We supply welders who run MIG and TIG torches from argon or CO2 cylinders. We need our own gas flowmeter regulator: it screws into the cylinder valve, lowers the pressure, and shows and sets the flow to the torch.

1. Cylinder side: CGA 580 valve, female thread 0.965-14 NGO right-hand, seat for a round nose. A full cylinder holds 207 bar. The welder tightens the connection with a spanner while the flow scale stands upright.
2. Hose side: CGA 032 hose with a male 5/8-18 UNF right-hand nut, tightened to 15 N m on a nose of 10 to 12.6 mm. The hose hangs straight down.
3. Regulated pressure: factory-set at 3.5 bar, within 10%, from a full cylinder down to 15 bar.
4. Flow scales for argon and CO2, 10 to 60 SCFH in steps of 5, with marks at least 5 mm apart. Readings within 10% of the true flow, whatever the hose and torch do.
5. Flow is set by hand to the nearest mark and stays set. The control survives 1 N m at either end of its travel.
6. Cylinder contents shown from 0 to 4000 psi and 0 to 280 kg/cm2, within 3% of full scale.
7. Everything at cylinder pressure bears 250 bar with a factor of 2 on yield.
8. If the pressure control fails, gas escapes from between 5 and 6.5 bar, and the regulated side never passes 8 bar.
9. At most 150 mm wide, 100 mm deep and 185 mm high; at most 0.85 kg, since it hangs on the valve.
10. It lives in a workshop, among knocks and spatter.
11. 50,000 a year. This is a middle-priced product: cost counts at every piece, but not ahead of safety.
12. We have lathes, mills, presses, assembly benches and a gas test bench. Our suppliers cast, die-cast, forge, mould plastics and rubber, draw and cut sheet, wind springs, blow glass, plate and paint.

---

## What the gas asks for

Sixty SCFH of argon is about 0.78 g/s. It must still pass at 15 bar, while the same orifice at 207 bar sets the worst leak that the relief has to carry. So there are three load cases: 250 bar on the inlet side, 3.5 bar for good on the regulated side, and 8 bar there for a short time.

## One block, with the tube on top

| Choice | Taken | Rejected, and why |
|---|---|---|
| Layout | One body: piston below, flow tube above, four ports round it | Separate flowmeter block beside the regulator: another 38 mm of width makes 174 mm, against 150 allowed, and some 0.15 kg more brass breaks the mass limit |
| Pressure sensing | Piston, 22 mm head | Diaphragm: 26 mm free, plus clamped rim, thread and wall, comes to about 44 mm across, with more pieces. It would have less friction |
| Flow valve | After the tube | Before it: the tube would sit at hose pressure. From 0.2 to 1 bar, gas density changes the reading by √(2/1.2), or 29% |
| Ball | 8 mm aluminium | Steel is 2.9 times heavier, so its gap at the 10 mark shrinks from 0.165 to 0.10 mm, too fine to mould |

The inlet points right, the valve left, the gauge forward and the relief back. Fittings and ports have taper NPT threads, like the gauges sold as spares: forced into an Rp port, one could blow out at 207 bar. The ports' threads are milled, since a taper tap would need deeper holes. The joints seal anywhere between two and three turns past hand-tight, so the valve can be stopped upright; a fitting that seats on a shoulder would need a timed thread.

## Holding 3.5 bar

The piston's bores, 22 mm at the head and 10 mm at the stem, leave π/4 × (22² − 10²) = 302 mm². The spring gives about 16 N/mm × 6.4 mm = 102 N with the seat shut. At 207 bar the 0.6 mm nozzle adds 0.28 mm² × 20.7 MPa = 6 N, so the balance is 108/302 = 0.358 MPa, or 3.6 bar. At 15 bar it is about 3.4, or 3.3 at 60 SCFH, when the piston stands some 0.15 mm open and the spring gives 2.4 N less. The shim is 0.6 mm thick, which centres the pressure on 3.5 bar. Others from 0.1 to 1.1 mm trim out the spring's tolerance in steps of 0.1 mm, or 0.05 bar; a step of 0.5 mm would be 0.27 bar, too coarse to centre it.

The piston travels 0.7 mm. The curtain round the nozzle is then π × 0.6 × 0.7 = 1.3 mm², well above the orifice. A flat nylon pad shuts on a raised 0.8 mm land. Two O-rings are squeezed only 10%, in silicone grease, to limit drag.

## When the seat fails

Choked flow through the nozzle at 207 bar is about 17 g/s. A rubber-faced poppet closes a 5.5 mm hole (23.8 mm²) under 13.8 N, so it opens at 5.8 bar. At its full 1.2 mm lift the gap under the pad's cone is 1.07 mm, or π × 5 × 1.07 = 17 mm². Six 3.5 mm vents sit beside the seat. The cap seats on a shoulder, so nobody can screw it down and block the valve.

## Reading the flow

The ball weighs 7.1 mN on 50 mm², so it floats on 141 Pa. The bore widens from 8.33 mm at the 10 mark to 9.4 mm at 60, and these marks lie 66 mm apart. Three ribs keep the ball central. A bore 0.05 mm out would cost 15% at the 10 mark and 4% at 60, so every tube is flow-tested at 3.5 bar, and only those within 5% are fitted.

Gas leaves the tube's top and returns between tube and cover. The cover takes the pressure and the knocks, so the tapered tube carries little load and keeps its bore. A 4 mm cord of soft rubber under the tube takes up the length tolerance of three mouldings. The cover's 3.5 mm flange is clamped by a screwed collar. Fillets of 1.2 mm ease its two loaded corners.

Ticks alone can't be read, so figures 2.8 mm high stand beside every second one, from 10 to 60 SCFH: argon on the front, CO2 on the left. They are 0.25 mm proud, because sunk upright strokes would notch a wall that bears pressure.

## Setting the flow

The needle has an 8 degree half-angle in a 3.5 mm seat, on an M6 × 0.5 thread. One turn covers the scale, so a step of 5 SCFH is 30 degrees, or 5 mm at the 20 mm knob's rim. It opens 2.5 mm in all and can follow a worn seat by 2 mm. The fine thread and the squeezed O-ring hold the setting. At 1 N m the needle pushes with about 1000/(0.2 × 6) = 0.8 kN on its seat or on the gland nut.

## Showing the contents

A single 250 degree arc of the gauge's tube would uncurl by only 0.85 degrees at full scale. Wound to 1270 degrees on a 5 mm radius, it turns 4.3 degrees, and a long arm makes that 2.1 mm at the link. A sector and pinion (75:9) turn this into 270 degrees of pointer. A 0.4 mm restrictor slows surges, and a 5 mm hole in the case's back vents a burst tube away from the window.

The tube is age-hardened beryllium copper, which yields near 1000 MPa. Half-hard phosphor bronze, at 380 MPa, would leave a factor of only 1.35 at 250 bar. Beryllium copper is also stiffer, 131 GPa against 110, so the wall is 0.285 mm instead of 0.3. The unwinding falls roughly with the cube of the wall, and stays the same within 2%: 110/131 × (0.3/0.285)³ = 0.98. The sector's loop trims out the rest.

The dial has figures every 40 kg/cm2 outside its arc and every 1000 psi inside.

## Materials and processes

| Pieces | Material | Process, and what it asks |
|---|---|---|
| Body, bonnet, valve tee | Brass CW617N | Hot forged, then machined: draft, round corners, stock on turned faces |
| Piston | Brass CW617N | Turned; its rim is staked over the pad |
| Nipple, nuts, nozzle, needle, collar, knob, adaptor, relief parts, gauge socket, pinion | Brass C360 | Turned from bar, the collar from tube: thread reliefs, stock drills |
| Plates, sector, shim | Brass C260 | Stamped: webs about a thickness or more |
| Cover, flow tube, window | Polycarbonate | Injection moulded: draft, long straight cores |
| Top stop; seat pad | Acetal; PA6 | Injection moulded |
| Relief pad | Nitrile | Cured in the poppet |
| Dial, pointer | Aluminium 5052 | Laser cut and engraved; blanked |
| Gauge tube | Beryllium copper | Flattened tube, wound soft, then age-hardened |
| Case, bezel | Steel DC01 | Drawn, painted |
| Main spring; relief spring | Coated spring steel; stainless 304 | Coiled |

Bought: ball, O-rings, sintered filter, hairspring and screws.

## Order of assembly

1. Nozzle, shim, spring and piston go in from below; then the bonnet.
2. The inlet nipple goes in with its filter and captive nut, then the tested relief valve.
3. The finished valve is screwed in until upright.
4. The gauge is calibrated open, cased and screwed in.
5. Once the sealant has cured, the O-rings, tube, ball, stop, cover and collar go on top.
6. Leak, pressure and flow tests follow; reshim if needed.

## Check against the brief

| Need | Verdict |
|---|---|
| 1, 2 Connections | Threads met: 0.960-14 nut, 5/8-18 outlet. The hose seat gets an estimated 4.7 kN at 15 N m; the strength of its 2.9 mm web has yet to be worked out |
| 3 Pressure within 10% | Missed at the worst: the balance gives 3.3 to 3.6 bar, but seal drag may add 0.3 to 0.4 bar either way |
| 4 Marks | Met: 6 mm apart at the closest, with figures every 10 SCFH |
| 4 Reading within 10% | Missed at the worst: 5% for the tube, 7% for the regulated pressure at its lowest (√(4.5/3.9)), and 3% at the 10 mark if the tube stands 0.44 mm off the marks (0.44 × 5/8 = 0.28 SCFH), make 16% |
| 5 Control | Step met; holding and 1 N m to be tested |
| 6 Contents | Both scales are there, to 4000 psi and 280 kg/cm2. The 3% is to be tested |
| 7 Factor of 2 at 250 bar | Met by calculation for the gauge tube only: it bears about 310 MPa, estimated, on a yield near 1000, a factor of 3.2. The body's 1.4 mm wall between inlet port and seat chamber has about 2.3 (25 × 3.05²/(2 × 1.4²) = 59 MPa), but 2.0 if 0.1 mm thin, so its least thickness must be set. The gauge tube's soldered root bears 4 MPa (75 N on 21 mm²); work out its creep; proof test |
| 8 Relief | Opens at 5.8 bar by calculation, and between 5 and 6.5 only if the spring's load is within 12%, a limit still to be specified; about 7 bar at full leak is an estimate, to be tested |
| 9 Size and mass | Met: 136 × 90 × 167.5 mm with the relief open; 0.759 kg |
| 10 Knocks, spatter | To be tested |
| 11 Cost | Not costed: the pieces must be priced at 50,000 a year before release |

Two weak spots remain. The piston's rings have so little squeeze that the loosest of a lot fall below 10%. The cover stands under pressure all its life.

Besides the table's open points, two things still hold up the release, and the model that follows has neither a proven cover nor the new seals:

1. Hold sample covers at 8 bar for weeks, warm and oily: one that crazes could burst in a welder's face, and needs a thicker wall.
2. Give the piston low-friction lip seals that drag at most 0.15 bar (4.5 N), for 3.2 to 3.7 bar. Their type and grooves have to be worked out, and their drag measured. The pressure would then add only 4% to the tube's 5% (√(4.5/4.2)). That 5% must include the tube's height, so test each tube in its own cover.

design.py (build123d, millimetres) builds the pieces and their assembly, and ends with product, the parts list, where each made piece names the folder of its shop programs. Its other words: bodies: what moves as one, the first standing still; joins: how the copies of a body hold; joints: a tree, each at 0 in the pose drawn; holds_by: the pair that keeps a setting, or hand, or load; stops: copies that meet at the end of a range; loops: pins that close a linkage; couples: gears, screws, belts and cables; springs: their two ends; order: each copy with the way it comes from, and how far; show: about six seconds of the product at work; stands: false if it is held, hung or bolted down; mounted: what a wall, door or bench holds; flexes: a piece that bends as the hinge; part_of: the larger machine; in_place: wound, tied or threaded where it sits; yearly: how many are made in a year; spec: the ratings, loads, sizes and flows of such a product. Part 1 of 2:

FILE: design.py
"""Preset argon / CO2 flowmeter regulator: piston stage, ball flow tube, needle valve and cylinder gauge."""
from collections import namedtuple
from math import acos, asin, cos, degrees, pi, radians, sin, sqrt, tan

from build123d import *


Thread = namedtuple("Thread", "d pitch core")
NGO = Thread(24.35, 25.4 / 14, 22)  # CGA 580 nut: 0.960-14 NGO, right hand; pitch diameter 23.14, in the valve's 23.33
UNF = Thread(15.875, 25.4 / 18, 14.5)  # CGA 032 hose outlet: 5/8-18 UNF, right hand
PIPE4, PIPE8 = Thread(13.62, 25.4 / 18, 11.1), Thread(10.24, 25.4 / 27, 8.6)  # 1/4 and 1/8 NPT, at the gauge plane
PIPE_TAPER, HAND_TIGHT = 1 / 16, {PIPE4: 5.8, PIPE8: 4.1}  # from the small end to the gauge plane
PIPE4_L, PIPE4_IN = 11, 10  # 1/4 NPT: the milled thread, and how far a fitting is wrenched in
M35, M24, M10 = Thread(35, 1, 34), Thread(24, 1, 23), Thread(10, 0.75, 9.2)  # collar, bonnet, gland
M12, M6, M4 = Thread(12, 1, 11), Thread(6, 0.5, 5.5), Thread(4, 0.5, 3.5)  # relief cap, needle, nozzle
M2, M1_6 = Thread(2, 0.4, 1.6), Thread(1.6, 0.35, 1.25)  # gauge case, pillars
GATE_FLAT = 0.6  # depth of the flat on which seat pad, flow tube and window are gated
GLYPHS = {  # strokes from node to node, each node an x from 0 to 2 and a y from 0 to 4
    "0": "0004242000", "1": "1014", "2": "042422020020", "3": "04242000 0222", "4": "040222 2420", "5": "240402222000",
    "6": "240400202202", "8": "0004242000 0222", "A": "00042420 0222", "C": "24040020", "F": "000424 0222",
    "G": "240400202212", "H": "0004 2024 0222", "I": "1014", "K": "0004 240220", "M": "00042420 1412", "N": "00042024",
    "O": "0004242000", "P": "0004242202", "R": "0004242202 1220", "S": "240402222000", "/": "0024",
}


# A turned outline is a list of corners (diameter, z), bottom to top. A third number chamfers the corner; R() rounds it.
def R(radius):
    return -radius


def groove(d, root, z, width):
    """The corners of a groove; of a collar, if root is the larger."""
    return [(d, z), (root, z), (root, z + width), (d, z + width)]


def hexagon(af, z0, z1):
    """The corners of a hexagon, chamfered at 30 degrees on both sides."""
    corner, face = af / cos(pi / 6), af - 0.4
    lead = (corner - face) / 2 * tan(pi / 6)
    return [(face, z0), (corner, z0 + lead), (corner, z1 - lead), (face, z1)]


def pipe_end(thread, z, way=1):
    """The corners of a taper pipe thread from its small end at z; past the gauge plane only its flanks go on rising."""
    length = HAND_TIGHT[thread]
    return [(thread.d - length * PIPE_TAPER, z, 0.75 * thread.pitch), (thread.d, z + way * length)][::way]


def polar(radius, angle):
    return Vector(radius, 0).rotate(Axis.Z, angle)


# Body: its origin is where the inlet, valve and gauge ports cross
PORT_Z, BODY_D = 37.5, 38
BODY_FOOT, BODY_HALF, BODY_TOP = -18.5, 10.5, 19
SPRING_POCKET, SPRING_ROOF, STEM_BORE = 18, -15.5, 10
NOZZLE_Z, NOZZLE_TAPPED, NOZZLE_DRILLED = -2.5, 3.3, 4.5  # the seat chamber's roof, and the hole in it
NOZZLE_GLAND, NOZZLE_NECK, NOZZLE_NECK_L = 4.5, 3, 1.5  # the room of the nozzle's O-ring
COVER_RING, COVER_CORD, COVER_SEAL = 24, 2, 1.6  # an O-ring's bore, and its cord free and squeezed
TUBE_RING, TUBE_CORD, TUBE_SEAL = 6, 4, 3.1  # its thick cord takes up the 0.44 that tube, stop and cover may stray
TUBE_SHORE = 50  # soft, because the cover bears its push for good
TUBE_FLOOR, TUBE_SOCKET = 12.1, 14.2
GALLERY, GALLERY_D = BODY_TOP - COVER_SEAL, 28
BODY_OUTSIDE = [(M24.d, BODY_FOOT, 0.7), *groove(M24.d, 22.6, -BODY_HALF - 2, 2)[:3], (BODY_D, -BODY_HALF, 0.8),
                (BODY_D, BODY_HALF - 1.5), (M35.d, BODY_HALF), (M35.d, BODY_TOP, 0.7)]
BODY_LOWER_BORE = [(SPRING_POCKET, BODY_FOOT, 0.4), (SPRING_POCKET, SPRING_ROOF), (STEM_BORE + 0.7, SPRING_ROOF),
                   (STEM_BORE, SPRING_ROOF + 0.7), (STEM_BORE, NOZZLE_Z)]
BODY_UPPER_BORE = [(TUBE_SOCKET, TUBE_FLOOR), (TUBE_SOCKET, GALLERY, 0.3), (GALLERY_D, GALLERY), (GALLERY_D, BODY_TOP, 0.2)]
DUCT_D, RELIEF_D = 2.5, 5.5  # drillings for regulated gas
HIGH_D, HIGH_Z = 1.5, 3.3  # drillings for cylinder gas, which meet over the nozzle
RELIEF_Z = -3  # level with the seat chamber
RETURN_AT = polar(9.25, 145)  # down from the cover into the valve port, behind the tee's end
FUNNEL_D, RISER_ANGLE, RISER_L = 8, 25, 14  # the riser starts square in a funnel under the tube, and slants past the nozzle
RISER_AT = Vector(0, FUNNEL_D / 4, TUBE_FLOOR - FUNNEL_D / 4 / tan(radians(59)))
RISER_WAY = Vector(0, 0, -1).rotate(Axis.X, RISER_ANGLE)
Port = namedtuple("Port", "angle z thread engaged threaded drilled duct duct_z reach")  # depths from the body's face
PORTS = {  # each fitting is wrenched two to three turns past hand-tight: 25 N m on 1/4 NPT, 10 N m on 1/8 NPT
    "inlet": Port(0, 0, PIPE4, PIPE4_IN, PIPE4_L, 12.6, HIGH_D, HIGH_Z, 18),
    "relief": Port(90, RELIEF_Z, PIPE8, 6.5, 8, 9.5, RELIEF_D, RELIEF_Z, 15.5),
    "valve": Port(180, 0, PIPE4, PIPE4_IN, PIPE4_L, 12.6, None, None, None),
    "gauge": Port(270, 0, PIPE8, 6.5, 8, 9.5, HIGH_D, HIGH_Z, 18),
}
SEATED = {name: BODY_D / 2 - port.engaged for name, port in PORTS.items()}

# Bonnet
BONNET_H, BONNET_D, BONNET_AF, BONNET_HEX = PORT_Z - BODY_HALF, 26.8, 27, 19.5
BONNET_FLOOR, BONNET_BORE = 2.5, 22
VENT_D, VENT_Z = 1.5, 14.5  # airs the spring room
BONNET_OUTSIDE = [(BONNET_D, 0, 0.8), (BONNET_D, BONNET_HEX), *hexagon(BONNET_AF, BONNET_HEX, BONNET_H)[1:3], (29.5, BONNET_H)]
BONNET_INSIDE = [(BONNET_BORE, BONNET_FLOOR), (BONNET_BORE, 10.5), (M24.core, 12), (M24.core, BONNET_H, 0.7)]

# Nozzle: screwed up against the roof with a 5 mm deep socket; it passes 60 SCFH down to 11 bar, and 17 g/s at most
NOZZLE_D, NOZZLE_LAND, NOZZLE_BORE, NOZZLE_CORD = 0.6, 0.8, 1.5, 1
NOZZLE_FLANGE, NOZZLE_AF, NOZZLE_HEX = 7, 5, (-2.3, -0.8)
NOZZLE_TIP, NOZZLE_TOP = -2.8, 5
NOZZLE_OUTSIDE = [(NOZZLE_LAND, NOZZLE_TIP), (2.5, NOZZLE_HEX[0]), *hexagon(NOZZLE_AF, *NOZZLE_HEX)[:2], (NOZZLE_FLANGE, NOZZLE_HEX[1]),
                  *groove(NOZZLE_FLANGE, NOZZLE_NECK, 0, NOZZLE_NECK_L)[:3], (M4.d, NOZZLE_NECK_L), (M4.d, NOZZLE_TOP, 0.4)]

# Piston: 302 mm2 against 102 N of spring hold 3.6 bar on a full cylinder, and 3.4 bar at 15
LIFT = 0.7
PISTON_L = PORT_Z + NOZZLE_Z + NOZZLE_TIP - LIFT - BONNET_FLOOR
HEAD_D, HEAD_H = BONNET_BORE - 0.1, 6
GUIDE_D, GUIDE_H = 12.6, 1.5  # centres the spring
STEM_D, TIP_D, TIP_Z = STEM_BORE - 0.08, 7.5, 23.8
CORD, RING_W = 1.78, 2.4  # both O-rings are squeezed only 10%, and run in silicone grease
HEAD_RING, HEAD_RING_Z = 18.8, 1.8
STEM_RING, STEM_RING_Z = 6.8, 20.4
PISTON_OUTSIDE = [(HEAD_D, 0, 0.4), *groove(HEAD_D, HEAD_RING, HEAD_RING_Z, RING_W), (HEAD_D, HEAD_H, 0.4),
                  (GUIDE_D, HEAD_H), (GUIDE_D, HEAD_H + GUIDE_H, 0.5), (STEM_D, HEAD_H + GUIDE_H),
                  *groove(STEM_D, STEM_RING, STEM_RING_Z, RING_W), (STEM_D, TIP_Z, 0.3), (TIP_D, TIP_Z), (TIP_D, PISTON_L, 0.3)]
PISTON_RECESS, PISTON_BORE, PISTON_BORE_L = (18, 0.8), 3, 25.2
CROSS_D, CROSS_Z = 2, 25
PAD_D, PAD_H, PAD_NOSE = 4, 2, 3  # the pocket, and the seat pad's flat face
LIP_D, LIP_T = 3.2, 0.4  # staked over the pad's shoulder
SHIM_D, SHIM_HOLE, SHIM_T = 17.5, 12, 0.6  # stocked from 0.1 to 1.1; each tenth trims the setting by 0.05 bar
Spring = namedtuple("Spring", "wire outer active_coils free_length fitted_length")
MAIN_SPRING = Spring(2, 17, 3, 18.6, PORT_Z + SPRING_ROOF - SHIM_T - BONNET_FLOOR - HEAD_H)

# Inlet: CGA 580 nipple with its ball nose, and nut
NIPPLE_L, NOSE_Z, NOSE_D, NOSE_AF = 77.5, 61.5, 19, 17
NIPPLE_BORE, SHANK_BORE = 4.5, 5.5
FILTER_D, FILTER_L, FILTER_PRESS, FILTER_SEAT = 6, 6, 0.064, NIPPLE_L - 8
NIPPLE_OUTSIDE = [*pipe_end(PIPE4, 0), (PIPE4.d, NOSE_Z), (NOSE_D, NOSE_Z, 0.3), (NOSE_D, NIPPLE_L - 2.8, R(NOSE_D / 2)), (8.5, NIPPLE_L)]
NUT_L, NUT_AF, NUT_HEX = 28.5, 25.4, 10
NUT_NECK, NUT_NECK_D, NGO_ROOT = 13, 21.7, 0.25  # the thread's relief, and the flat at its root
NUT_BORE, NUT_POCKET, NUT_SEAT = 14, NOSE_D + 0.3, 25.7
NUT_OUTSIDE = [*hexagon(NUT_AF, 0, NUT_HEX), (NUT_NECK_D, NUT_HEX), (NUT_NECK_D, NUT_NECK), (NGO.d, NUT_NECK + 1.3), (NGO.d, NUT_L, 1.3)]
NUT_INSIDE = [(NUT_BORE, 0, 0.3), (NUT_BORE, NUT_SEAT), (NUT_POCKET, NUT_SEAT), (NUT_POCKET, NUT_L, 0.2)]
NUT_X = SEATED["inlet"] + NOSE_Z - NUT_SEAT

# Relief valve behind the body: 13.8 N on its seat opens at 5.8 bar, and at 7 bar it passes all that the nozzle can
RELIEF_L, RELIEF_AF, RELIEF_HEX = 22, 14, 9.5
RELIEF_SEAT, RELIEF_LIFT = 11.5, 1.2
RELIEF_VENTS, RELIEF_VENT_D, RELIEF_VENT_Z = 6, 3.5, 13.5  # beside the seat, so that little pressure builds under the open poppet
DISC_D, DISC_TIP, DISC_H, DISC_SLOPE = 7, 4, 1.5, 0.5  # the rubber pad
POPPET_D, POPPET_H, POPPET_NECK, POPPET_STEM, POPPET_L = 8.6, 2.5, 6.2, 3, 13
POPPET_GUIDE, POPPET_GUIDE_Z = M12.core - 0.1, 1.5  # a collar centres the head in the bore; the gas leaves under it
POPPET_Z = RELIEF_SEAT + (DISC_D - RELIEF_D) / 2 * DISC_SLOPE
CAP_THREAD, CAP_RELIEF, CAP_HEAD = -4.8, 1.3, 3.5  # the cap's head seats on the housing, so that it can't be screwed down further
CAP_POCKET, CAP_FLOOR, CAP_GUIDE = 8.9, 0.5, POPPET_STEM + 0.3
CAP_Z = RELIEF_L + CAP_FLOOR
POPPET_STOP = CAP_Z - RELIEF_LIFT - POPPET_Z
RELIEF_OUTSIDE = [*pipe_end(PIPE8, 0), (PIPE8.d, RELIEF_HEX), *hexagon(RELIEF_AF, RELIEF_HEX, RELIEF_L)]
POPPET_OUTSIDE = [(POPPET_D, 0, 0.2), (POPPET_D, POPPET_GUIDE_Z), (POPPET_GUIDE, POPPET_GUIDE_Z, 0.2), (POPPET_GUIDE, POPPET_H, 0.2),
                  (POPPET_NECK, POPPET_H), (POPPET_NECK, POPPET_STOP, 0.4), (POPPET_STEM, POPPET_STOP), (POPPET_STEM, POPPET_L, 0.4)]
CAP_OUTSIDE = [(M12.d, CAP_THREAD, 0.6), *groove(M12.d, 10.7, -CAP_RELIEF, CAP_RELIEF)[:3], *hexagon(RELIEF_AF, 0, CAP_HEAD)]
RELIEF_SPRING = Spring(0.9, 8.5, 4, 12.4, CAP_Z - POPPET_Z - POPPET_H)

# Cover and collar: the marks are heights above the bonnet's underside
COVER_Z, COVER_SHOULDER, COVER_H = PORT_Z + BODY_TOP, 108, 111
COVER_BASE, COVER_NECK, COVER_CORNER = 20.4, 17.6, 2.3
COVER_WALL, COVER_ROOF = 2.2, 107.5
COVER_ROUND, COVER_FILLET = 4, 1.2  # between the walls inside, and where they meet flange and roof
CROWN_W, CROWN_DISH = 16.2, 11
FLANGE_D, FLANGE_T = 33.6, 3.5
ARGON_MARKS = [76, 84, 92, 99, 106, 112, 118, 124, 130, 136, 142, 148]  # 10 to 65 SCFH in fives, on the front
CO2_MARKS = [76, 84.5, 92.5, 100, 107.5, 114, 120, 126.5, 132.5, 139, 145]  # 10 to 60 SCFH, on the left
MARK_10, MARK_25, MARK_60 = ARGON_MARKS[0], ARGON_MARKS[3], ARGON_MARKS[10]
MARK_START, MARK_LONG, MARK_SHORT = -1.8, 8, 4.4
MARK_W, MARK_DEEP = 0.5, 0.25
FIGURE_H, FIGURE_X = 2.8, -4.4  # the figures stand left of every second mark
FIGURE_PROUD, FIGURE_SUNK = 0.25, 0.5  # raised, so that they don't notch the wall; rooted in it
NAME_Z, UNIT_Z = 158, 153.5
COLLAR_Z, COLLAR_H, COLLAR_HOLE = 50, 12, 26.6
COLLAR_LIP = COVER_Z + FLANGE_T - COLLAR_Z
LIP_CHAMFER = 0.9  # clears the fillet at the cover's foot
COLLAR_OUTSIDE = [(BODY_D, 0, 0.5), (BODY_D, COLLAR_H, R(1.5))]
COLLAR_INSIDE = [(M35.core, 0, 0.7), (M35.core, COLLAR_LIP), (COLLAR_HOLE, COLLAR_LIP, LIP_CHAMFER), (COLLAR_HOLE, COLLAR_H, 0.3)]

# Flow tube, ball and top stop
TUBE_Z, TUBE_L, TUBE_D = PORT_Z + TUBE_FLOOR + TUBE_SEAL, 107.3, 12
BALL_D, BALL_Z = 8, 61  # aluminium: it floats on 140 Pa, in a gap wide enough to mould
THROAT_D = 6  # the ball rests on its edge
BORE_REST, BORE_10, BORE_60 = 8.25, 8.33, 9.4  # round the ball at rest and at two marks; the core pin is lapped to a flow test
TUBE_MOUTH, MOUTH_L = 9.9, 2.5
RIB_W, RIB_FOOT, RIB_TOP = 0.8, 8.4, 8.5  # three ribs keep the ball in the middle
NOTCH_W, NOTCH_H = 3, 2.2  # lets the gas out under the top stop
LEDGE = BALL_Z - TUBE_Z - sqrt(BALL_D**2 - THROAT_D**2) / 2
BORE_TOP = BORE_10 + (BORE_60 - BORE_10) * (TUBE_Z + TUBE_L - MOUTH_L - MARK_10) / (MARK_60 - MARK_10)
TUBE_OUTSIDE = [(TUBE_SOCKET - 0.3, 0), (TUBE_SOCKET - 0.3, 2), (TUBE_D, 2.5), (TUBE_D, TUBE_L)]
TUBE_THROAT = [(THROAT_D + 1, 0), (THROAT_D, LEDGE)]
TUBE_TAPER = [(THROAT_D, LEDGE), (BORE_REST, LEDGE + 0.6), (BORE_10, MARK_10 - TUBE_Z), (BORE_TOP, TUBE_L - MOUTH_L),
              (TUBE_MOUTH, TUBE_L - MOUTH_L), (TUBE_MOUTH, TUBE_L)]
STOP_D, STOP_H = 12.6, COVER_Z + COVER_ROOF - TUBE_Z - TUBE_L
STOP_PIN, STOP_SPIGOT = 4, 0.8
STOP_OUTSIDE = [(3, -STOP_PIN), (3.2, -STOP_SPIGOT), (TUBE_MOUTH - 0.3, -STOP_SPIGOT), (TUBE_MOUTH - 0.2, 0),
                (STOP_D, 0), (STOP_D - 0.2, STOP_H, R(1))]
STOP_CORE = [(8, 2), (9, STOP_H)]
BALL_RISE = TUBE_Z + TUBE_L - STOP_PIN - BALL_D / 2 - BALL_Z

# Valve tee: its origin is where its branch meets its barrel
TEE_X, TEE_D = -39.5, 15.5
TEE_FOOT, TEE_LOW = -23, -10.5
TEE_HIGH, TEE_TOP = 12.5, 17.5
BRANCH_W, BRANCH_H, BRANCH_CROWN, BRANCH_BLEND = 15.3, 15, 17, 1
BRANCH_L, BRANCH_END = 14.8, -TEE_X - SEATED["valve"]
SEAT_Z, SEAT_D, OPENING = -3.5, 3.5, 2.5
PACKING_Z, PACKING_D = 9.5, 7  # the needle's O-ring slides here
TEE_DUCT, TEE_OUTLET, TEE_OUTLET_L = 3.5, 5, 13.5
RUN_OUT, RUN_OUT_D = 1.3, 9  # relief of the gland's thread
TEE_OUTSIDE = [*pipe_end(PIPE4, TEE_FOOT), (PIPE4.d, TEE_LOW), (TEE_D, TEE_LOW, 0.4), (TEE_D, TEE_HIGH, 0.3),
               *groove(M10.d, RUN_OUT_D, TEE_HIGH, RUN_OUT)[1:], (M10.d, TEE_TOP, 0.5)]
TEE_PACKING = [(PACKING_D, PACKING_Z), (PACKING_D, TEE_TOP, 0.4)]
BRANCH_OUTSIDE = [(22, BRANCH_L - 2), (BRANCH_W - 0.7, BRANCH_L), (PIPE4.d, BRANCH_L), *pipe_end(PIPE4, BRANCH_END, -1)]

# Gland nut: its roof stops the needle, with 0.8 kN at a hand's full 1 N m; its thread then bears 40 MPa
GLAND_D, GLAND_H, GLAND_AF = 15.4, 6.7, 14
GLAND_ROOF, STEM_HOLE = TEE_TOP - TEE_HIGH + 0.2, 4.7
GLAND_OUTSIDE = [(GLAND_D, 0, 0.4), (GLAND_D, GLAND_H, 0.6)]
GLAND_INSIDE = [(M10.core, 0, 0.5), *groove(M10.core, M10.d + 0.2, GLAND_ROOF - RUN_OUT, RUN_OUT)[:3],
                (STEM_HOLE, GLAND_ROOF), (STEM_HOLE, GLAND_H)]

# Needle: its origin is on the seat; one turn gives 60 SCFH; 1 N m beds it in by 0.5, and it can follow the seat by 2
CONE, CONE_TIP, CONE_TOP = 2 * tan(radians(8)), -1.7, 2.5
NEEDLE_D, NEEDLE_L = STEM_HOLE - 0.2, 30.5
NEEDLE_THREAD, NEEDLE_RELIEF, NEEDLE_NECK = 6.5, 1.1, 5.2
LAND_D, LAND_Z, NEEDLE_SHOULDER = PACKING_D - 0.15, 15, TEE_HIGH + GLAND_ROOF - SEAT_Z - OPENING
NEEDLE_CORD, NEEDLE_RING_Z, NEEDLE_RING_W = 1.5, 15.7, 2  # squeezed 17%
KNOB_SEAT, KNOB_HOLE, KNURL_D = 24.7, 4, 4.05
NEEDLE_OUTSIDE = [*[(SEAT_D + CONE * z, z) for z in (CONE_TIP, CONE_TOP)], (SEAT_D + CONE * CONE_TOP, NEEDLE_THREAD),
                  (M6.d, NEEDLE_THREAD, 0.4), *groove(M6.d, NEEDLE_NECK, LAND_Z - NEEDLE_RELIEF, NEEDLE_RELIEF)[:3], (LAND_D, LAND_Z),
                  *groove(LAND_D, NEEDLE_D, NEEDLE_RING_Z, NEEDLE_RING_W), (LAND_D, NEEDLE_SHOULDER, 0.2), (NEEDLE_D, NEEDLE_SHOULDER),
                  (NEEDLE_D, KNOB_SEAT), (KNURL_D, KNOB_SEAT), (KNURL_D, NEEDLE_L, 0.3)]

# Knob
KNOB_D, KNOB_H, FLUTES, FLUTE_DEEP = 20, 12, 72, 0.3
KNOB_SKIRT, KNOB_RECESS, KNOB_DRILLED = 16.5, 3.2, 9.5
FLUTED = [polar(KNOB_D / 2 - FLUTE_DEEP * (k % 2), 180 * k / FLUTES) for k in range(2 * FLUTES)]
KNOB_OUTSIDE = [(KNOB_D + 0.2, 0, 0.6), (KNOB_D + 0.2, KNOB_H, R(1.8))]
KNOB_INSIDE = [(KNOB_SKIRT, 0, 0.2), (KNOB_SKIRT, KNOB_RECESS)]

# Outlet adaptor, for a CGA 032 hose nut
ADAPTOR_L, ADAPTOR_HEX = 24, (10, 15.4)
ADAPTOR_Z, ADAPTOR_D, ADAPTOR_AF = PORT_Z + TEE_FOOT + PIPE4_IN - ADAPTOR_L, 18.4, 19

HOSE_DEEP, HOSE_CONE, HOSE_ANGLE = 8.6, 11, 70  # the hose nipple's nose bears on the cone, clear of its edge
ADAPTOR_WEB, ADAPTOR_BORE = 2.9, 8
ADAPTOR_OUTSIDE = [(ADAPTOR_D, 0, 0.4), (ADAPTOR_D, ADAPTOR_HEX[0]), *hexagon(ADAPTOR_AF, *ADAPTOR_HEX)[1:3],
                   (ADAPTOR_D, ADAPTOR_HEX[1]), (ADAPTOR_D, ADAPTOR_L, 0.7)]
ADAPTOR_LOWER_BORE = [(UNF.core, 0, 0.9), (UNF.core, HOSE_DEEP), (HOSE_CONE, HOSE_DEEP),
                      (ADAPTOR_BORE, HOSE_DEEP + (HOSE_CONE - ADAPTOR_BORE) / 2 / tan(radians(HOSE_ANGLE / 2)))]
ADAPTOR_UPPER_BORE = [(PIPE4.core, HOSE_DEEP + ADAPTOR_WEB), (PIPE4.core, ADAPTOR_L, 1.5)]

# Gauge case, bezel and window: z runs from the case's back to the front
GAUGE_Y, CASE_D, CASE_H = 27, 41.5, 21.4
CASE_T, CASE_R = 0.5, 2
BLOW_OUT = ((0, -15.5), 5)  # vents a burst tube away from the window
BEZEL_Z, BEZEL_H, BEZEL_HOLE = 15, 9, 35.5
BEZEL_D = CASE_D + 2 * CASE_T - 0.1  # pressed over the case until it clamps the window
WINDOW_D, WINDOW_T = 41.1, 2

# Gauge socket
SOCKET_END, SOCKET_NECK, SOCKET_TOP = SEATED["gauge"] - GAUGE_Y, -6, 6.5
NECK_D, SOCKET_AF, SOCKET_D, SOCKET_BORE = 13, 11, 25.5, 3.6
SOCKET_FLAT = 6.8  # makes room for the coil
SOCKET_OUTSIDE = [*pipe_end(PIPE8, SOCKET_END), (PIPE8.d, SOCKET_NECK), (NECK_D, SOCKET_NECK, 0.3), (NECK_D, CASE_T),
                  (SOCKET_D, CASE_T, 0.2), (SOCKET_D, SOCKET_TOP, 0.2)]

RESTRICTOR_D, FEED_D, FEED_L = 0.4, 1, 0.8  # the throttle into the tube, and a trap for solder behind it
CASE_SCREWS = [(0, -9.3), (0, 9.3)]
SCREW_SINK, SCREW_SEAT = 3.4, 4.5  # the movement's two screws lie sunk under the case
RIM_SEAT, RIM_SEAT_DEEP = 3.7, 0.5  # the pillars' rims locate the movement

# Bourdon tube: a flattened coil with a long arm; 4000 psi stress it to 340 MPa, and unwind it by 0.34%
BOURDON_W, BOURDON_H, BOURDON_WALL, BOURDON_EDGE = 1.6, 2.2, 0.285, 0.78
BOURDON_Z, BOURDON_ROOT, SOLDER_GAP = 3, 3.5, 0.1
BOURDON_LEG, BOURDON_ARM = 9.5, 24.5
COIL_R, COIL_ARC, COIL_PITCH = 5, 1270, 2.6  # winding stretches the outer wall 16%, under half of what it bears while soft
COIL_AT, COIL_RISE = Vector(-BOURDON_ROOT - BOURDON_LEG, COIL_R), COIL_PITCH * COIL_ARC / 360
UNCURL, ARM_ANGLE = 0.0034 * COIL_ARC, 180 - COIL_ARC
TUBE_END = COIL_AT + polar(COIL_R, ARM_ANGLE + 90) + polar(BOURDON_ARM, ARM_ANGLE)
TIP_W, TIP_H, TIP_LAP, TIP_END = 3.2, 5, 4.5, 1  # a cap over the tube's end: 4000 psi shear its solder with 3 MPa
TONGUE_Z, TONGUE_T, TIP_ARM, TIP_EYE = 9.2, 1.2, 4.6, 3.2  # the tongue lies level with the sector

# Dial, stop pin and pointer
DIAL_Z, DIAL_T, DIAL_D, DIAL_HOLE = 15.5, 0.8, 40, 2.5
PILLARS, SCREW_HOLE = [(-3.8, -9.3), (3.8, -9.3)], 1.8  # the dial's two screws
SCALE_ZERO, SCALE_SWEEP = 225, 270
SCALES = [(12.6, 1, 56, 8), (11.5, -1, 40, 5)]  # kg/cm2 outward, psi inward: radius, side, divisions, divisions to a long tick
TICK_W, TICK_DEEP, TICK_SHORT, TICK_LONG = 0.15, 0.3, 1.2, 1.8
TICKS = [(r, r + side * (TICK_SHORT if k % long else TICK_LONG), SCALE_ZERO - SCALE_SWEEP * k / count + beside)
         for r, side, count, long in SCALES for k in range(count + 1) for beside in ((0,) if k % long else (-0.25, 0.25))]
DIAL_FIGURES = [(str(n), high, Rot(Z=SCALE_ZERO - 90 - SCALE_SWEEP * n / top) * Pos(Y=r))
                for r, high, top, step in ((16, 2, 280, 40), (8.1, 1.5, 4000, 1000)) for n in range(0, top + 1, step)]
DIAL_FIGURES += [("KG/CM2", 2, Pos(Y=-15)), ("PSI", 1.5, Pos(Y=-6.5))]
POINTER_Z, POINTER_T, POINTER_REST = 17.3, 0.3, SCALE_ZERO  # it lies on the stop pin at zero
POINTER_L, BLADE_ROOT, BLADE_TIP = 16.5, 2.2, 0.5
POINTER_TAIL, TAIL_W, POINTER_EYE = 7.7, 2.4, 5.4
HUB_D, HUB_HEAD, HUB_SHANK = 4.2, 0.6, 2
HUB_OUTSIDE = [(HUB_SHANK, 0), (HUB_SHANK, POINTER_T), (HUB_D, POINTER_T), (HUB_D, POINTER_T + HUB_HEAD)]
PIN_D, PIN_R, PIN_TOP = 1.2, 11.5, DIAL_T + 2.6
PIN_COLLAR, PIN_COLLAR_TOP = 2.5, DIAL_T + 0.4
PIN_OUTSIDE = [(PIN_D, 0), *groove(PIN_D, PIN_COLLAR, DIAL_T, PIN_COLLAR_TOP - DIAL_T), (PIN_D, PIN_TOP, 0.2)]
PIN_AT = polar(PIN_R, POINTER_REST + degrees(asin((PIN_D + BLADE_ROOT - (BLADE_ROOT - BLADE_TIP) * PIN_R / POINTER_L) / 2 / PIN_R)))
HUB_STAKE, PIN_STAKE, ARBOR_STAKE = (2.6, 0.3), (1.8, 0.3), (2.5, 0.2)  # riveted rims: diameter and height
PILLAR_RIM, PILLAR_RIM_H = 3.6, 0.3

# Gauge movement: sector and pinion in a riveted frame, which is screwed to the socket and adjusted before it is cased
PLATE_T, PLATE_RIM, PILLAR_D, SPIGOT_D = 0.8, 2.8, 4, 3
FRAME_Z, FRAME_GAP = SOCKET_TOP + PLATE_T, DIAL_Z - PILLAR_RIM_H - SOCKET_TOP - 2 * PLATE_T
SPIGOT_L, SPINDLE = PLATE_T - 0.1, FRAME_GAP - 0.2  # two tenths of end play
PILLAR_OUTSIDE = [(SPIGOT_D, -PLATE_T), *groove(SPIGOT_D, PILLAR_D, 0, FRAME_GAP), (SPIGOT_D, FRAME_GAP + PLATE_T)]
PILLAR_ENDS = (-PLATE_T - PILLAR_RIM_H, FRAME_GAP + PLATE_T + PILLAR_RIM_H)
PILLAR_SINK, SINK_PAST = 2, 0.5  # both ends are counterbored past their shoulders, so that riveting leaves the thread alone
PILLAR_THREAD = (SINK_PAST, FRAME_GAP - SINK_PAST)
PIVOT_D, PIVOT_HOLE = 0.96, 1  # the holes are shaved to H7, so that the teeth keep their depth of mesh
TAPER_TIP, TAPER_GRIP = PIVOT_D - 0.08, 0.015  # the pointer is zeroed, then pushed along the pinion's taper until it grips
TAPER_TOP = POINTER_Z + POINTER_T + HUB_HEAD
MODULE, SHIFT, BACKLASH = 0.3, 0.3, 0.03
PINION_TEETH, SECTOR_TEETH, SECTOR_SPAN = 9, 75, range(-8, 1)
SECTOR_Z, SECTOR_T, SECTOR_HUB = 9.5, 0.6, 4.2
TAIL_R, TAIL_ANGLE, TAIL_EYE = 3.8, -176, 1.9
LOOP_R, LOOP_L, LOOP_W = 1.1, 3, 0.7  # the tail's loop is squeezed or spread to set the span; the link is bowed to set the zero
SECTOR_SEAT = SECTOR_Z - FRAME_Z
ARBOR_D, ARBOR_COLLAR, ARBOR_NECK, ARBOR_ANGLE = 2, 3, 1.5, -20
ARBOR_AT = polar(MODULE * (PINION_TEETH + SECTOR_TEETH) / 2, ARBOR_ANGLE)
ARBOR_REAR = [(PIVOT_D, -SPIGOT_L), (PIVOT_D, 0), (ARBOR_COLLAR, 0), (ARBOR_COLLAR, SECTOR_SEAT),
              (ARBOR_D - 0.05, SECTOR_SEAT), (ARBOR_D - 0.05, SECTOR_SEAT + SECTOR_T)]
ARBOR_FRONT = [(ARBOR_NECK, SPINDLE), (PIVOT_D, SPINDLE), (PIVOT_D, SPINDLE + SPIGOT_L)]
TEETH_FROM, TEETH_TO, PINION_TIP = 1.3, 3.8, MODULE * (PINION_TEETH + 2 + 2 * SHIFT)
PINION_OUTSIDE = [(PIVOT_D, -SPIGOT_L), (PIVOT_D, 0), (ARBOR_D, 0), *groove(ARBOR_D, PINION_TIP, TEETH_FROM, TEETH_TO - TEETH_FROM),
                  (ARBOR_D, SPINDLE), (PIVOT_D, SPINDLE), (PIVOT_D, DIAL_Z - FRAME_Z), (TAPER_TIP, TAPER_TOP - FRAME_Z)]
WIRE_D, WIRE_HOLE, WIRE_BEND, WIRE_LEG = 0.6, 0.7, 0.9, 1.2
LINK_TOP = TUBE_END + polar(TIP_EYE, ARM_ANGLE)
LINK_FOOT = ARBOR_AT + polar(TAIL_R, ARBOR_ANGLE + 180 + TAIL_ANGLE)
LINK = LINK_TOP - LINK_FOOT
LINK_L = LINK.length - (WIRE_HOLE - WIRE_D)  # the hairspring keeps it taut in both eyes
LINK_ANGLE = degrees(acos(LINK.X / LINK.length))
HAIRSPRING_Z, HAIR_T, HAIR_W = 12.8, 0.04, 0.4
HAIR_WIND = 180  # wound toward zero before the pointer is set: 0.045 N mm at the sector, three times its unbalance
HAIR_START, HAIR_R, HAIR_STEP, HAIR_COILS = (1.3, 0), 1.5, 0.15, [180] * 16 + [45]
SCREW_HOLES = [(at, SCREW_HOLE) for at in PILLARS]
PLATE_HOLES = [((0, 0), PIVOT_HOLE), *[(at, SPIGOT_D + 0.05) for at in PILLARS], (ARBOR_AT, PIVOT_HOLE)]
DIAL_HOLES = [((0, 0), DIAL_HOLE), (PIN_AT, PIN_D + 0.05), *SCREW_HOLES]
CASE_HOLES = [((0, 0), NECK_D + 0.2), BLOW_OUT, *[(at, M2.d + 0.2) for at in CASE_SCREWS]]

# Threaded lengths: (thread, male, from z, to z) along each piece's axis
THREADS = {
    "Body": [(M24, True, BODY_FOOT, -BODY_HALF - 2), (M35, True, BODY_TOP, COLLAR_Z - PORT_Z - 0.3),
             (M4, False, NOZZLE_Z + NOZZLE_NECK_L, NOZZLE_TAPPED)],
    "Bonnet": [(M24, False, BONNET_H, 17.5)],
    "Collar": [(M35, False, 0, COLLAR_LIP - 1.8)],
    "Nozzle": [(M4, True, NOZZLE_TOP, NOZZLE_NECK_L)],
    "Inlet nipple": [(PIPE4, True, 0, 11.5)],
    "Relief housing": [(PIPE8, True, 0, 8), (M12, False, RELIEF_L, RELIEF_L + CAP_THREAD - 1.5)],
    "Relief cap": [(M12, True, CAP_THREAD, -CAP_RELIEF)],
    "Valve tee": [(PIPE4, True, TEE_FOOT, TEE_FOOT + PIPE4_L), (M10, True, TEE_TOP, TEE_HIGH + RUN_OUT), (M6, False, PACKING_Z, 1)],
    "Needle": [(M6, True, NEEDLE_THREAD, LAND_Z - NEEDLE_RELIEF)],
    "Gland nut": [(M10, False, 0, GLAND_ROOF - RUN_OUT)],
    "Outlet adaptor": [(UNF, False, 0, HOSE_DEEP - 1.6), (PIPE4, False, ADAPTOR_L, ADAPTOR_L - PIPE4_L)],
    "Gauge socket": [(PIPE8, True, SOCKET_END, SOCKET_NECK - 1.45)],
    "Pillar": [(M1_6, False, *PILLAR_THREAD)],
}
BRANCH_THREAD = (PIPE4, True, BRANCH_END, BRANCH_L + 3.7)


def corners(rows, inside=False):
    """An outline's points (radius, z), each with the radius of the arc that leads to it, or 0."""
    points = [Vector(row[0] / 2, row[1]) for row in rows]
    face = Vector(1 if inside else -1, 0)
    points, path = [points[0] + face, *points, points[-1] + face], []
    for row, before, point, after in zip(rows, points, points[1:], points[2:]):
        if len(row) == 2:
            path.append((point, 0))
            continue
        back, on = (before - point).normalized(), (after - point).normalized()
        radius = max(-row[2], 0) * (1 if back.cross(on).Z > 0 else -1)
        leg = abs(radius) / tan(acos(back.dot(on)) / 2) or row[2]
        path += [(point + back * leg, 0), (point + on * leg, radius)]
    return path


def turn(rows, mode=Mode.ADD, plane=Plane.XZ):
    """Revolves an outline about the plane's y axis."""
    path = corners(rows, mode == Mode.SUBTRACT)
    path = [(Vector(0, path[0][0].Y), 0), *path, (Vector(0, path[-1][0].Y), 0)]
    with BuildSketch(plane) as section:
        with BuildLine():
            for (a, _), (b, radius) in zip(path, path[1:] + path[:1]):
                if (b - a).length > 1e-6:
                    RadiusArc(a, b, radius) if radius else Line(a, b)
        make_face()
    revolve(section.sketch, Axis(plane.origin, plane.y_dir), mode=mode)


def bore(rows, plane=Plane.XZ):
    turn(rows, Mode.SUBTRACT, plane)


def hole(d, start, end, point=False, plane=Plane.XZ):
    """A hole along the axis; with point, it ends in the drill's cone."""
    tip = [(0, end + d / 2 / tan(radians(59)) * (1 if end > start else -1))] if point else []
    bore([(d, start), (d, end), *tip], plane)


def pierce(holes):
    for at, d in holes:
        with Locations(at):
            Hole(d / 2)


def tap(piece):
    for thread, male, start, end in THREADS[piece]:
        if not male:
            hole(thread.d, start, end)


def flats(af):
    """Trims the piece to a hexagon, corners on x."""
    with BuildSketch() as section:
        RegularPolygon(af / 2, 6, major_radius=False)
    extrude(section.sketch, 100, both=True, mode=Mode.INTERSECT)


def gate_flat(d):
    """Flattens a moulding's rim toward +x, so that the gate's vestige clears the bore that it sits in."""
    split(bisect_by=Plane.YZ.offset(d / 2 - GATE_FLAT), keep=Keep.BOTTOM)


def radial(angle, z=0):
    """The plane for features that lie along a level line from the axis."""
    return Plane((0, 0, z), (0, 0, 1), Vector(0, 0, 1).cross(polar(1, angle)))


def teeth(count, shift, which):
    """Involute teeth at 20 degrees, tooth 0 on x: for each, its outline from root to root."""
    pitch, slant = MODULE * count / 2, radians(20)
    base, root, tip = pitch * cos(slant), pitch - MODULE * (1.25 - shift), pitch + MODULE * (1 + shift)
    half = (MODULE * (pi / 2 + 2 * shift * tan(slant)) - BACKLASH) / 2 / pitch + tan(slant) - slant
    rolls = [(r, acos(min(base / r, 1))) for r in (root + (tip - root) * k / 5 for k in range(6))]
    flank = [(r, degrees(half - tan(roll) + roll)) for r, roll in rolls]
    return [[[polar(r, 360 * k / count + side * a) for r, a in flank[::-side]] for side in (-1, 1)] for k in which]


def toothed(flanks, *rest):
    """Closes a row of teeth into a face, through the points of rest."""
    with BuildSketch() as face:
        with BuildLine():
            flanks = [flank for tooth in flanks for flank in tooth]
            for flank, following in zip(flanks, flanks[1:]):
                Spline(flank)
                Line(flank[-1], following[0])
            Spline(flanks[-1])
            Polyline(flanks[-1][-1], *rest, flanks[0][0])
        make_face()
    return face.sketch


def figures(text, height, at):
    """The strokes of a row of figures, centred on a place in the sketch."""
    step, line, bars = height / 4, height / 7, []
    for k, letter in enumerate(text):
        corner = Vector(3 * k - (3 * len(text) - 1) / 2, -2)
        for path in GLYPHS[letter].split():
            nodes = [Vector(int(x), int(y)) for x, y in zip(path[::2], path[1::2])]
            for a, b in zip(nodes, nodes[1:]):
                way = b - a
                angle = degrees(acos(way.X / way.length)) * (-1 if way.Y < 0 else 1)
                lap = line if 0 in (way.X, way.Y) else 0  # squares the corners
                bar = Rectangle(way.length * step + lap, line, mode=Mode.PRIVATE)
                bars.append(bar.moved(at * Pos((corner + (a + b) * 0.5) * step) * Rot(Z=angle)))
    return bars


def make_body():
    with BuildPart() as body:
        turn(BODY_OUTSIDE)
        bore(BODY_LOWER_BORE)
        bore(BODY_UPPER_BORE)
        bore([(NOZZLE_GLAND, NOZZLE_Z, 0.25), (NOZZLE_GLAND, NOZZLE_Z + NOZZLE_NECK_L)])
        hole(M4.core, NOZZLE_Z, NOZZLE_DRILLED, True)
        tap("Body")
        face = BODY_D / 2
        for angle, z, thread, _, threaded, drilled, duct, duct_z, reach in PORTS.values():
            hole(thread.core, face, face - drilled, plane=radial(angle, z))
            bore([(thread.d, face - threaded), (thread.d, face, 0.5)], radial(angle, z))
            if duct:
                hole(duct, face, face - reach, duct == HIGH_D, radial(angle, duct_z))
        hole(FUNNEL_D, GALLERY, TUBE_FLOOR, True)
        hole(DUCT_D, -1, RISER_L, True, Plane(RISER_AT, (1, 0, 0), Vector(1, 0, 0).cross(RISER_WAY)))
        hole(DUCT_D, GALLERY, 0, True, Plane(RETURN_AT, (1, 0, 0), (0, -1, 0)))
    return body.part


def make_bonnet():
    with BuildPart() as bonnet:
        turn(BONNET_OUTSIDE)
        flats(BONNET_AF)
        bore(BONNET_INSIDE)
        tap("Bonnet")
        hole(VENT_D, 0, BONNET_D, plane=radial(90, VENT_Z))
    return bonnet.part


def make_nozzle():
    """Its origin is on the face that seats in the body."""
    with BuildPart() as nozzle:
        turn(NOZZLE_OUTSIDE)
        with BuildSketch(Plane.XY.offset(NOZZLE_HEX[1])):
            Circle(NOZZLE_FLANGE)
            RegularPolygon(NOZZLE_AF / 2, 6, major_radius=False, mode=Mode.SUBTRACT)
        extrude(amount=NOZZLE_TIP, mode=Mode.SUBTRACT)
        hole(NOZZLE_BORE, NOZZLE_TOP, NOZZLE_HEX[1], True)
        hole(NOZZLE_D, NOZZLE_TIP, 0)
    return nozzle.part


def make_piston():
    with BuildPart() as piston:
        turn(PISTON_OUTSIDE)
        hole(PISTON_RECESS[0], 0, PISTON_RECESS[1])
        hole(PISTON_BORE, 0, PISTON_BORE_L, True)
        hole(PAD_D, PISTON_L - LIP_T, PISTON_L - PAD_H)
        hole(LIP_D, PISTON_L, PISTON_L - LIP_T)
        hole(CROSS_D, -TIP_D, TIP_D, plane=radial(90, CROSS_Z))
    return piston.part


def make_seat_pad():
    """The nylon disc that shuts the nozzle; z = 0 is the piston's tip."""
    d = PAD_D - 0.15
    with BuildPart() as pad:
        turn([(d, -PAD_H), (d, -LIP_T), (PAD_NOSE, -LIP_T), (PAD_NOSE, 0)])
        gate_flat(d)
    return pad.part


def make_ring(d, bore_d, length):
    with BuildPart() as ring:
        with BuildSketch():
            Circle(d / 2)
            Circle(bore_d / 2, mode=Mode.SUBTRACT)
        extrude(amount=length)
    return ring.part


def make_spring(spring):
    return make_ring(spring.outer, spring.outer - 2 * spring.wire, spring.fitted_length)


def make_inlet_nipple():
    with BuildPart() as nipple:
        turn(NIPPLE_OUTSIDE)
        flats(NOSE_AF)
        hole(NIPPLE_BORE, 0, NIPPLE_L)
        hole(SHANK_BORE, 0, NIPPLE_L / 2, True)
        bore([(FILTER_D, FILTER_SEAT), (FILTER_D, NIPPLE_L, 0.3)])
    return nipple.part

def make_inlet_nut():
    depth = (NGO.d - NGO.core) / 2 + 0.05
    root, mouth = NGO.core / 2, NGO_ROOT / 2 + depth * tan(pi / 6)
    with BuildSketch(Plane.XZ) as vee:
        Polygon((root, -NGO_ROOT / 2), (root + depth, -mouth), (root + depth, mouth), (root, NGO_ROOT / 2), align=None)
    turn_of_groove = sweep(vee.sketch, Helix(NGO.pitch, NGO.pitch, NGO.d / 2), is_frenet=True)
    with BuildPart() as nut:
        turn(NUT_OUTSIDE)
        flats(NUT_AF)
        bore(NUT_INSIDE)
        with Locations([(0, 0, NUT_NECK + NGO.pitch * k) for k in range(int((NUT_L - NUT_NECK) / NGO.pitch) + 1)]):
            add(turn_of_groove, mode=Mode.SUBTRACT)
    return nut.part


def make_relief_housing():
    with BuildPart() as housing:
        turn(RELIEF_OUTSIDE)
        flats(RELIEF_AF)
        hole(RELIEF_D, 0, RELIEF_SEAT)
        hole(M12.core, RELIEF_L, RELIEF_SEAT)
        tap("Relief housing")
        for k in range(RELIEF_VENTS):
            hole(RELIEF_VENT_D, 0, RELIEF_AF, plane=radial(90 + 360 * k / RELIEF_VENTS, RELIEF_VENT_Z))
    return housing.part


def make_relief_poppet():
    with BuildPart() as poppet:
        turn(POPPET_OUTSIDE)
        hole(DISC_D, 0, DISC_H)
    return poppet.part


def make_relief_pad():
    """A rubber cone, cured into the poppet's pocket."""
    with BuildPart() as pad:
        turn([(DISC_TIP, -(DISC_D - DISC_TIP) / 2 * DISC_SLOPE), (DISC_D, 0), (DISC_D, DISC_H)])
    return pad.part

def make_relief_cap():
    """It seats the spring, guides the poppet's stem and stops its lift."""
    with BuildPart() as cap:
        turn(CAP_OUTSIDE)
        flats(RELIEF_AF)
        hole(CAP_POCKET, CAP_THREAD, CAP_FLOOR)
        hole(CAP_GUIDE, CAP_FLOOR, CAP_HEAD)
    return cap.part


def make_collar():
    with BuildPart() as collar:
        turn(COLLAR_OUTSIDE)
        bore(COLLAR_INSIDE)
        tap("Collar")
    return collar.part


def cover_width(z):
    return COVER_BASE + (COVER_NECK - COVER_BASE) * (z - FLANGE_T) / (COVER_SHOULDER - FLANGE_T)


def square(z, width, corner, breaks=chamfer):
    with BuildSketch(Plane.XY.offset(z)) as section:
        Rectangle(width, width)
        breaks(section.vertices(), corner)
    return section.sketch


def level_edges(piece, z):
    return piece.edges().filter_by_position(Axis.Z, z - 0.01, z + 0.01).filter_by(lambda edge: edge.length < COVER_BASE)


def make_cover():
    with BuildPart() as cover:
        turn([(FLANGE_D, 0), (FLANGE_D - 0.2, FLANGE_T)])
        loft([square(z, cover_width(z), COVER_CORNER) for z in (FLANGE_T, COVER_SHOULDER)])
        fillet(level_edges(cover, FLANGE_T), COVER_FILLET)
        loft([square(COVER_SHOULDER, CROWN_W, COVER_CORNER - 0.3), square(COVER_H, CROWN_W - 0.2, COVER_CORNER - 0.3)])
        fillet(cover.edges().group_by(Axis.Z)[-1], 1.4)
        loft([square(COVER_H - 1, CROWN_DISH - 1, 1), square(COVER_H, CROWN_DISH, 1.2)], mode=Mode.SUBTRACT)
        loft([square(z, cover_width(z) - 2 * COVER_WALL, COVER_ROUND, fillet) for z in (0, COVER_ROOF)], mode=Mode.SUBTRACT)
        fillet(level_edges(cover, COVER_ROOF), COVER_FILLET)
        for side, name, marks in ((0, "ARGON", ARGON_MARKS), (-90, "CO2", CO2_MARKS)):
            ticks = [Rot(Z=side) * Pos(MARK_START, MARK_DEEP - cover_width(z - COVER_Z) / 2, z - COVER_Z) for z in marks]
            for length, places in ((MARK_LONG, ticks[::2]), (MARK_SHORT, ticks[1::2])):
                with Locations(places):
                    Box(length, 1, MARK_W, align=(Align.MIN, Align.MAX, Align.CENTER), mode=Mode.SUBTRACT)
            rows = [(name, 0, NAME_Z), ("SCFH", 0, UNIT_Z), *[(str(10 * k + 10), FIGURE_X, z) for k, z in enumerate(marks[::2])]]
            out, lean = polar(1, side - 90), (cover_width(0) - cover_width(1)) / 2
            with BuildSketch(Plane(out * (cover_width(0) / 2 - FIGURE_SUNK), polar(1, side), out + Vector(0, 0, lean))):
                add([bar for text, x, z in rows for bar in figures(text, FIGURE_H, Pos(x, z - COVER_Z))])
            extrude(amount=FIGURE_SUNK + FIGURE_PROUD)
    return cover.part


def make_flow_tube():
    with BuildPart() as tube:
        turn(TUBE_OUTSIDE)
        gate_flat(TUBE_OUTSIDE[0][0])
        bore(TUBE_THROAT)
        bore(TUBE_TAPER)
        with BuildSketch(Plane.XZ, mode=Mode.PRIVATE) as section:
            foot, top = MARK_10 - TUBE_Z, TUBE_L - MOUTH_L
            Polygon((RIB_FOOT / 2, foot), (TUBE_D / 2 - 0.5, foot), (TUBE_D / 2 - 0.5, top), (RIB_TOP / 2, top), align=None)
        rib = extrude(section.sketch, RIB_W / 2, both=True, mode=Mode.PRIVATE)
        with PolarLocations(0, 3, 90):
            add(rib)
        with Locations((0, 0, TUBE_L)):
            Box(NOTCH_W, 2 * TUBE_D, 2 * NOTCH_H, mode=Mode.SUBTRACT)
    return tube.part


def make_top_stop():
    with BuildPart() as stop:
        turn(STOP_OUTSIDE)
        bore(STOP_CORE)
    return stop.part


def make_tee_middle(stock=0):
    """What stays as forged: the barrel, and the spanner block that blends into it."""
    with BuildPart() as middle:
        with BuildSketch(Plane.YZ) as section:
            with BuildLine():
                y, z = BRANCH_W / 2, BRANCH_H / 2
                for side in (1, -1):
                    ThreePointArc((-y, side * z), (0, side * BRANCH_CROWN / 2), (y, side * z))
                    Line((side * y, -z), (side * y, z))
            make_face()
            fillet(section.vertices(), 1)
        extrude(amount=BRANCH_L + stock)
        turn([(BRANCH_OUTSIDE[0][0], 0), *[(d, x + stock) for d, x in BRANCH_OUTSIDE[:2]]], Mode.INTERSECT, radial(0))
        with Locations((0, 0, TEE_LOW + 0.5)):
            Cylinder(TEE_D / 2, TEE_HIGH - TEE_LOW - 1.5, rotation=(0, 0, 180), align=(Align.CENTER, Align.CENTER, Align.MIN))
        fillet(middle.edges(Select.NEW), BRANCH_BLEND)
    return middle.part


def make_valve_tee():
    middle = make_tee_middle()
    with BuildPart() as tee:
        turn(TEE_OUTSIDE)
        add(middle)
        turn(BRANCH_OUTSIDE[2:], plane=radial(0))
        bore(TEE_PACKING)
        hole(M6.core, PACKING_Z, SEAT_Z)
        tap("Valve tee")
        hole(SEAT_D, SEAT_Z, TEE_FOOT)
        hole(TEE_OUTLET, TEE_FOOT, TEE_FOOT + TEE_OUTLET_L, True)
        hole(TEE_DUCT, BRANCH_END, 0, plane=radial(0))
    return tee.part


def make_needle():
    with BuildPart() as needle:
        turn(NEEDLE_OUTSIDE)
    return needle.part


def make_gland_nut():
    with BuildPart() as gland:
        turn(GLAND_OUTSIDE)
        flats(GLAND_AF)
        bore(GLAND_INSIDE)
        tap("Gland nut")
    return gland.part


def make_knob():
    with BuildPart() as knob:
        with BuildSketch():
            Polygon(*FLUTED, align=None)
        extrude(amount=KNOB_H)
        turn(KNOB_OUTSIDE, Mode.INTERSECT)
        bore(KNOB_INSIDE)
        hole(KNOB_HOLE, KNOB_RECESS, KNOB_DRILLED, True)
    return knob.part


def make_outlet_adaptor():
    with BuildPart() as adaptor:
        turn(ADAPTOR_OUTSIDE)
        flats(ADAPTOR_AF)
        hole(ADAPTOR_BORE, 0, ADAPTOR_L)
        bore(ADAPTOR_LOWER_BORE)
        bore(ADAPTOR_UPPER_BORE)
        tap("Outlet adaptor")
    return adaptor.part


def make_gauge_socket():
    with BuildPart() as socket:
        turn(SOCKET_OUTSIDE)
        with Locations((0, 0, SOCKET_NECK)):
            with PolarLocations(SOCKET_AF / 2, 4):
                Box(2, NECK_D, -SOCKET_NECK, align=(Align.MIN, Align.CENTER, Align.MIN), mode=Mode.SUBTRACT)
        hole(SOCKET_BORE, SOCKET_END, BOURDON_Z + FEED_D / 2, True)
        with Locations([(x, y, SOCKET_TOP) for x, y in PILLARS]):
            CounterBoreHole(SCREW_HOLE / 2, RIM_SEAT / 2, RIM_SEAT_DEEP)
        with Locations([(x, y, SCREW_SEAT) for x, y in PILLARS]):
            Cylinder(SCREW_SINK / 2, SCREW_SEAT, align=(Align.CENTER, Align.CENTER, Align.MAX), mode=Mode.SUBTRACT)
        pierce([(at, M2.d) for at in CASE_SCREWS])
        split(bisect_by=Plane.YZ.offset(-SOCKET_FLAT))
        with BuildSketch(Plane.YZ.offset(-BOURDON_ROOT)):
            with Locations((0, BOURDON_Z)):
                SlotOverall(BOURDON_H + SOLDER_GAP, BOURDON_W + SOLDER_GAP, rotation=90)
        extrude(amount=-SOCKET_FLAT, mode=Mode.SUBTRACT)
        hole(FEED_D, BOURDON_ROOT, BOURDON_ROOT - FEED_L, True, radial(180, BOURDON_Z))
        hole(RESTRICTOR_D, BOURDON_ROOT, 0, plane=radial(180, BOURDON_Z))
    return socket.part


def make_bourdon_tube():
    """Its origin is on the coil's axis, level with the leg."""
    with BuildSketch(Plane.XZ) as section:
        with Locations((COIL_R, 0)):
            RectangleRounded(BOURDON_W, BOURDON_H, BOURDON_EDGE)
        add(offset(section.sketch, -BOURDON_WALL, mode=Mode.PRIVATE), mode=Mode.SUBTRACT)
    path = Helix(COIL_PITCH, COIL_RISE, COIL_R, lefthand=True)
    with BuildPart() as tube:
        extrude(section.sketch, -BOURDON_LEG)
        sweep(section.sketch, path, is_frenet=True)
        extrude(Pos(Z=COIL_RISE) * Rot(Z=-COIL_ARC) * section.sketch, BOURDON_ARM)
    return tube.part


def make_bourdon_tip():
    """A cap that is soldered over the tube's end, with a tongue for the link; its origin is under that end."""
    with BuildPart() as tip:
        with BuildSketch(Plane.XZ.offset(TIP_LAP)):
            with Locations((0, TONGUE_Z)):
                Rectangle(TIP_W, TIP_H, align=(Align.CENTER, Align.MIN))
        extrude(amount=-TIP_LAP - TIP_ARM)
        with Locations((0, TIP_END, TONGUE_Z + TONGUE_T)):
            Box(TIP_W, TIP_ARM, TIP_H, align=(Align.CENTER, Align.MIN, Align.MIN), mode=Mode.SUBTRACT)
        with BuildSketch(Plane.XZ):
            with Locations((0, BOURDON_Z + COIL_RISE)):
                SlotOverall(BOURDON_H + SOLDER_GAP, BOURDON_W + SOLDER_GAP, rotation=90)
        extrude(amount=TIP_LAP, mode=Mode.SUBTRACT)
        pierce([((0, TIP_EYE), WIRE_HOLE)])
    return tip.part


def make_link():
    """A wire from eye to eye along x, both ends hooked under."""
    half, hook, far = WIRE_BEND + WIRE_LEG / 2, WIRE_BEND + WIRE_LEG, LINK_L
    with BuildPart() as link:
        with BuildLine(Plane.XZ) as path:
            FilletPolyline((hook, -half), (0, -half), (0, half), (far, half), (far, -half), (far - hook, -half), radius=WIRE_BEND)
        with BuildSketch(Plane.YZ.offset(hook)):
            with Locations((0, -half)):
                Circle(WIRE_D / 2)
        sweep(path=path.wire())
    return link.part
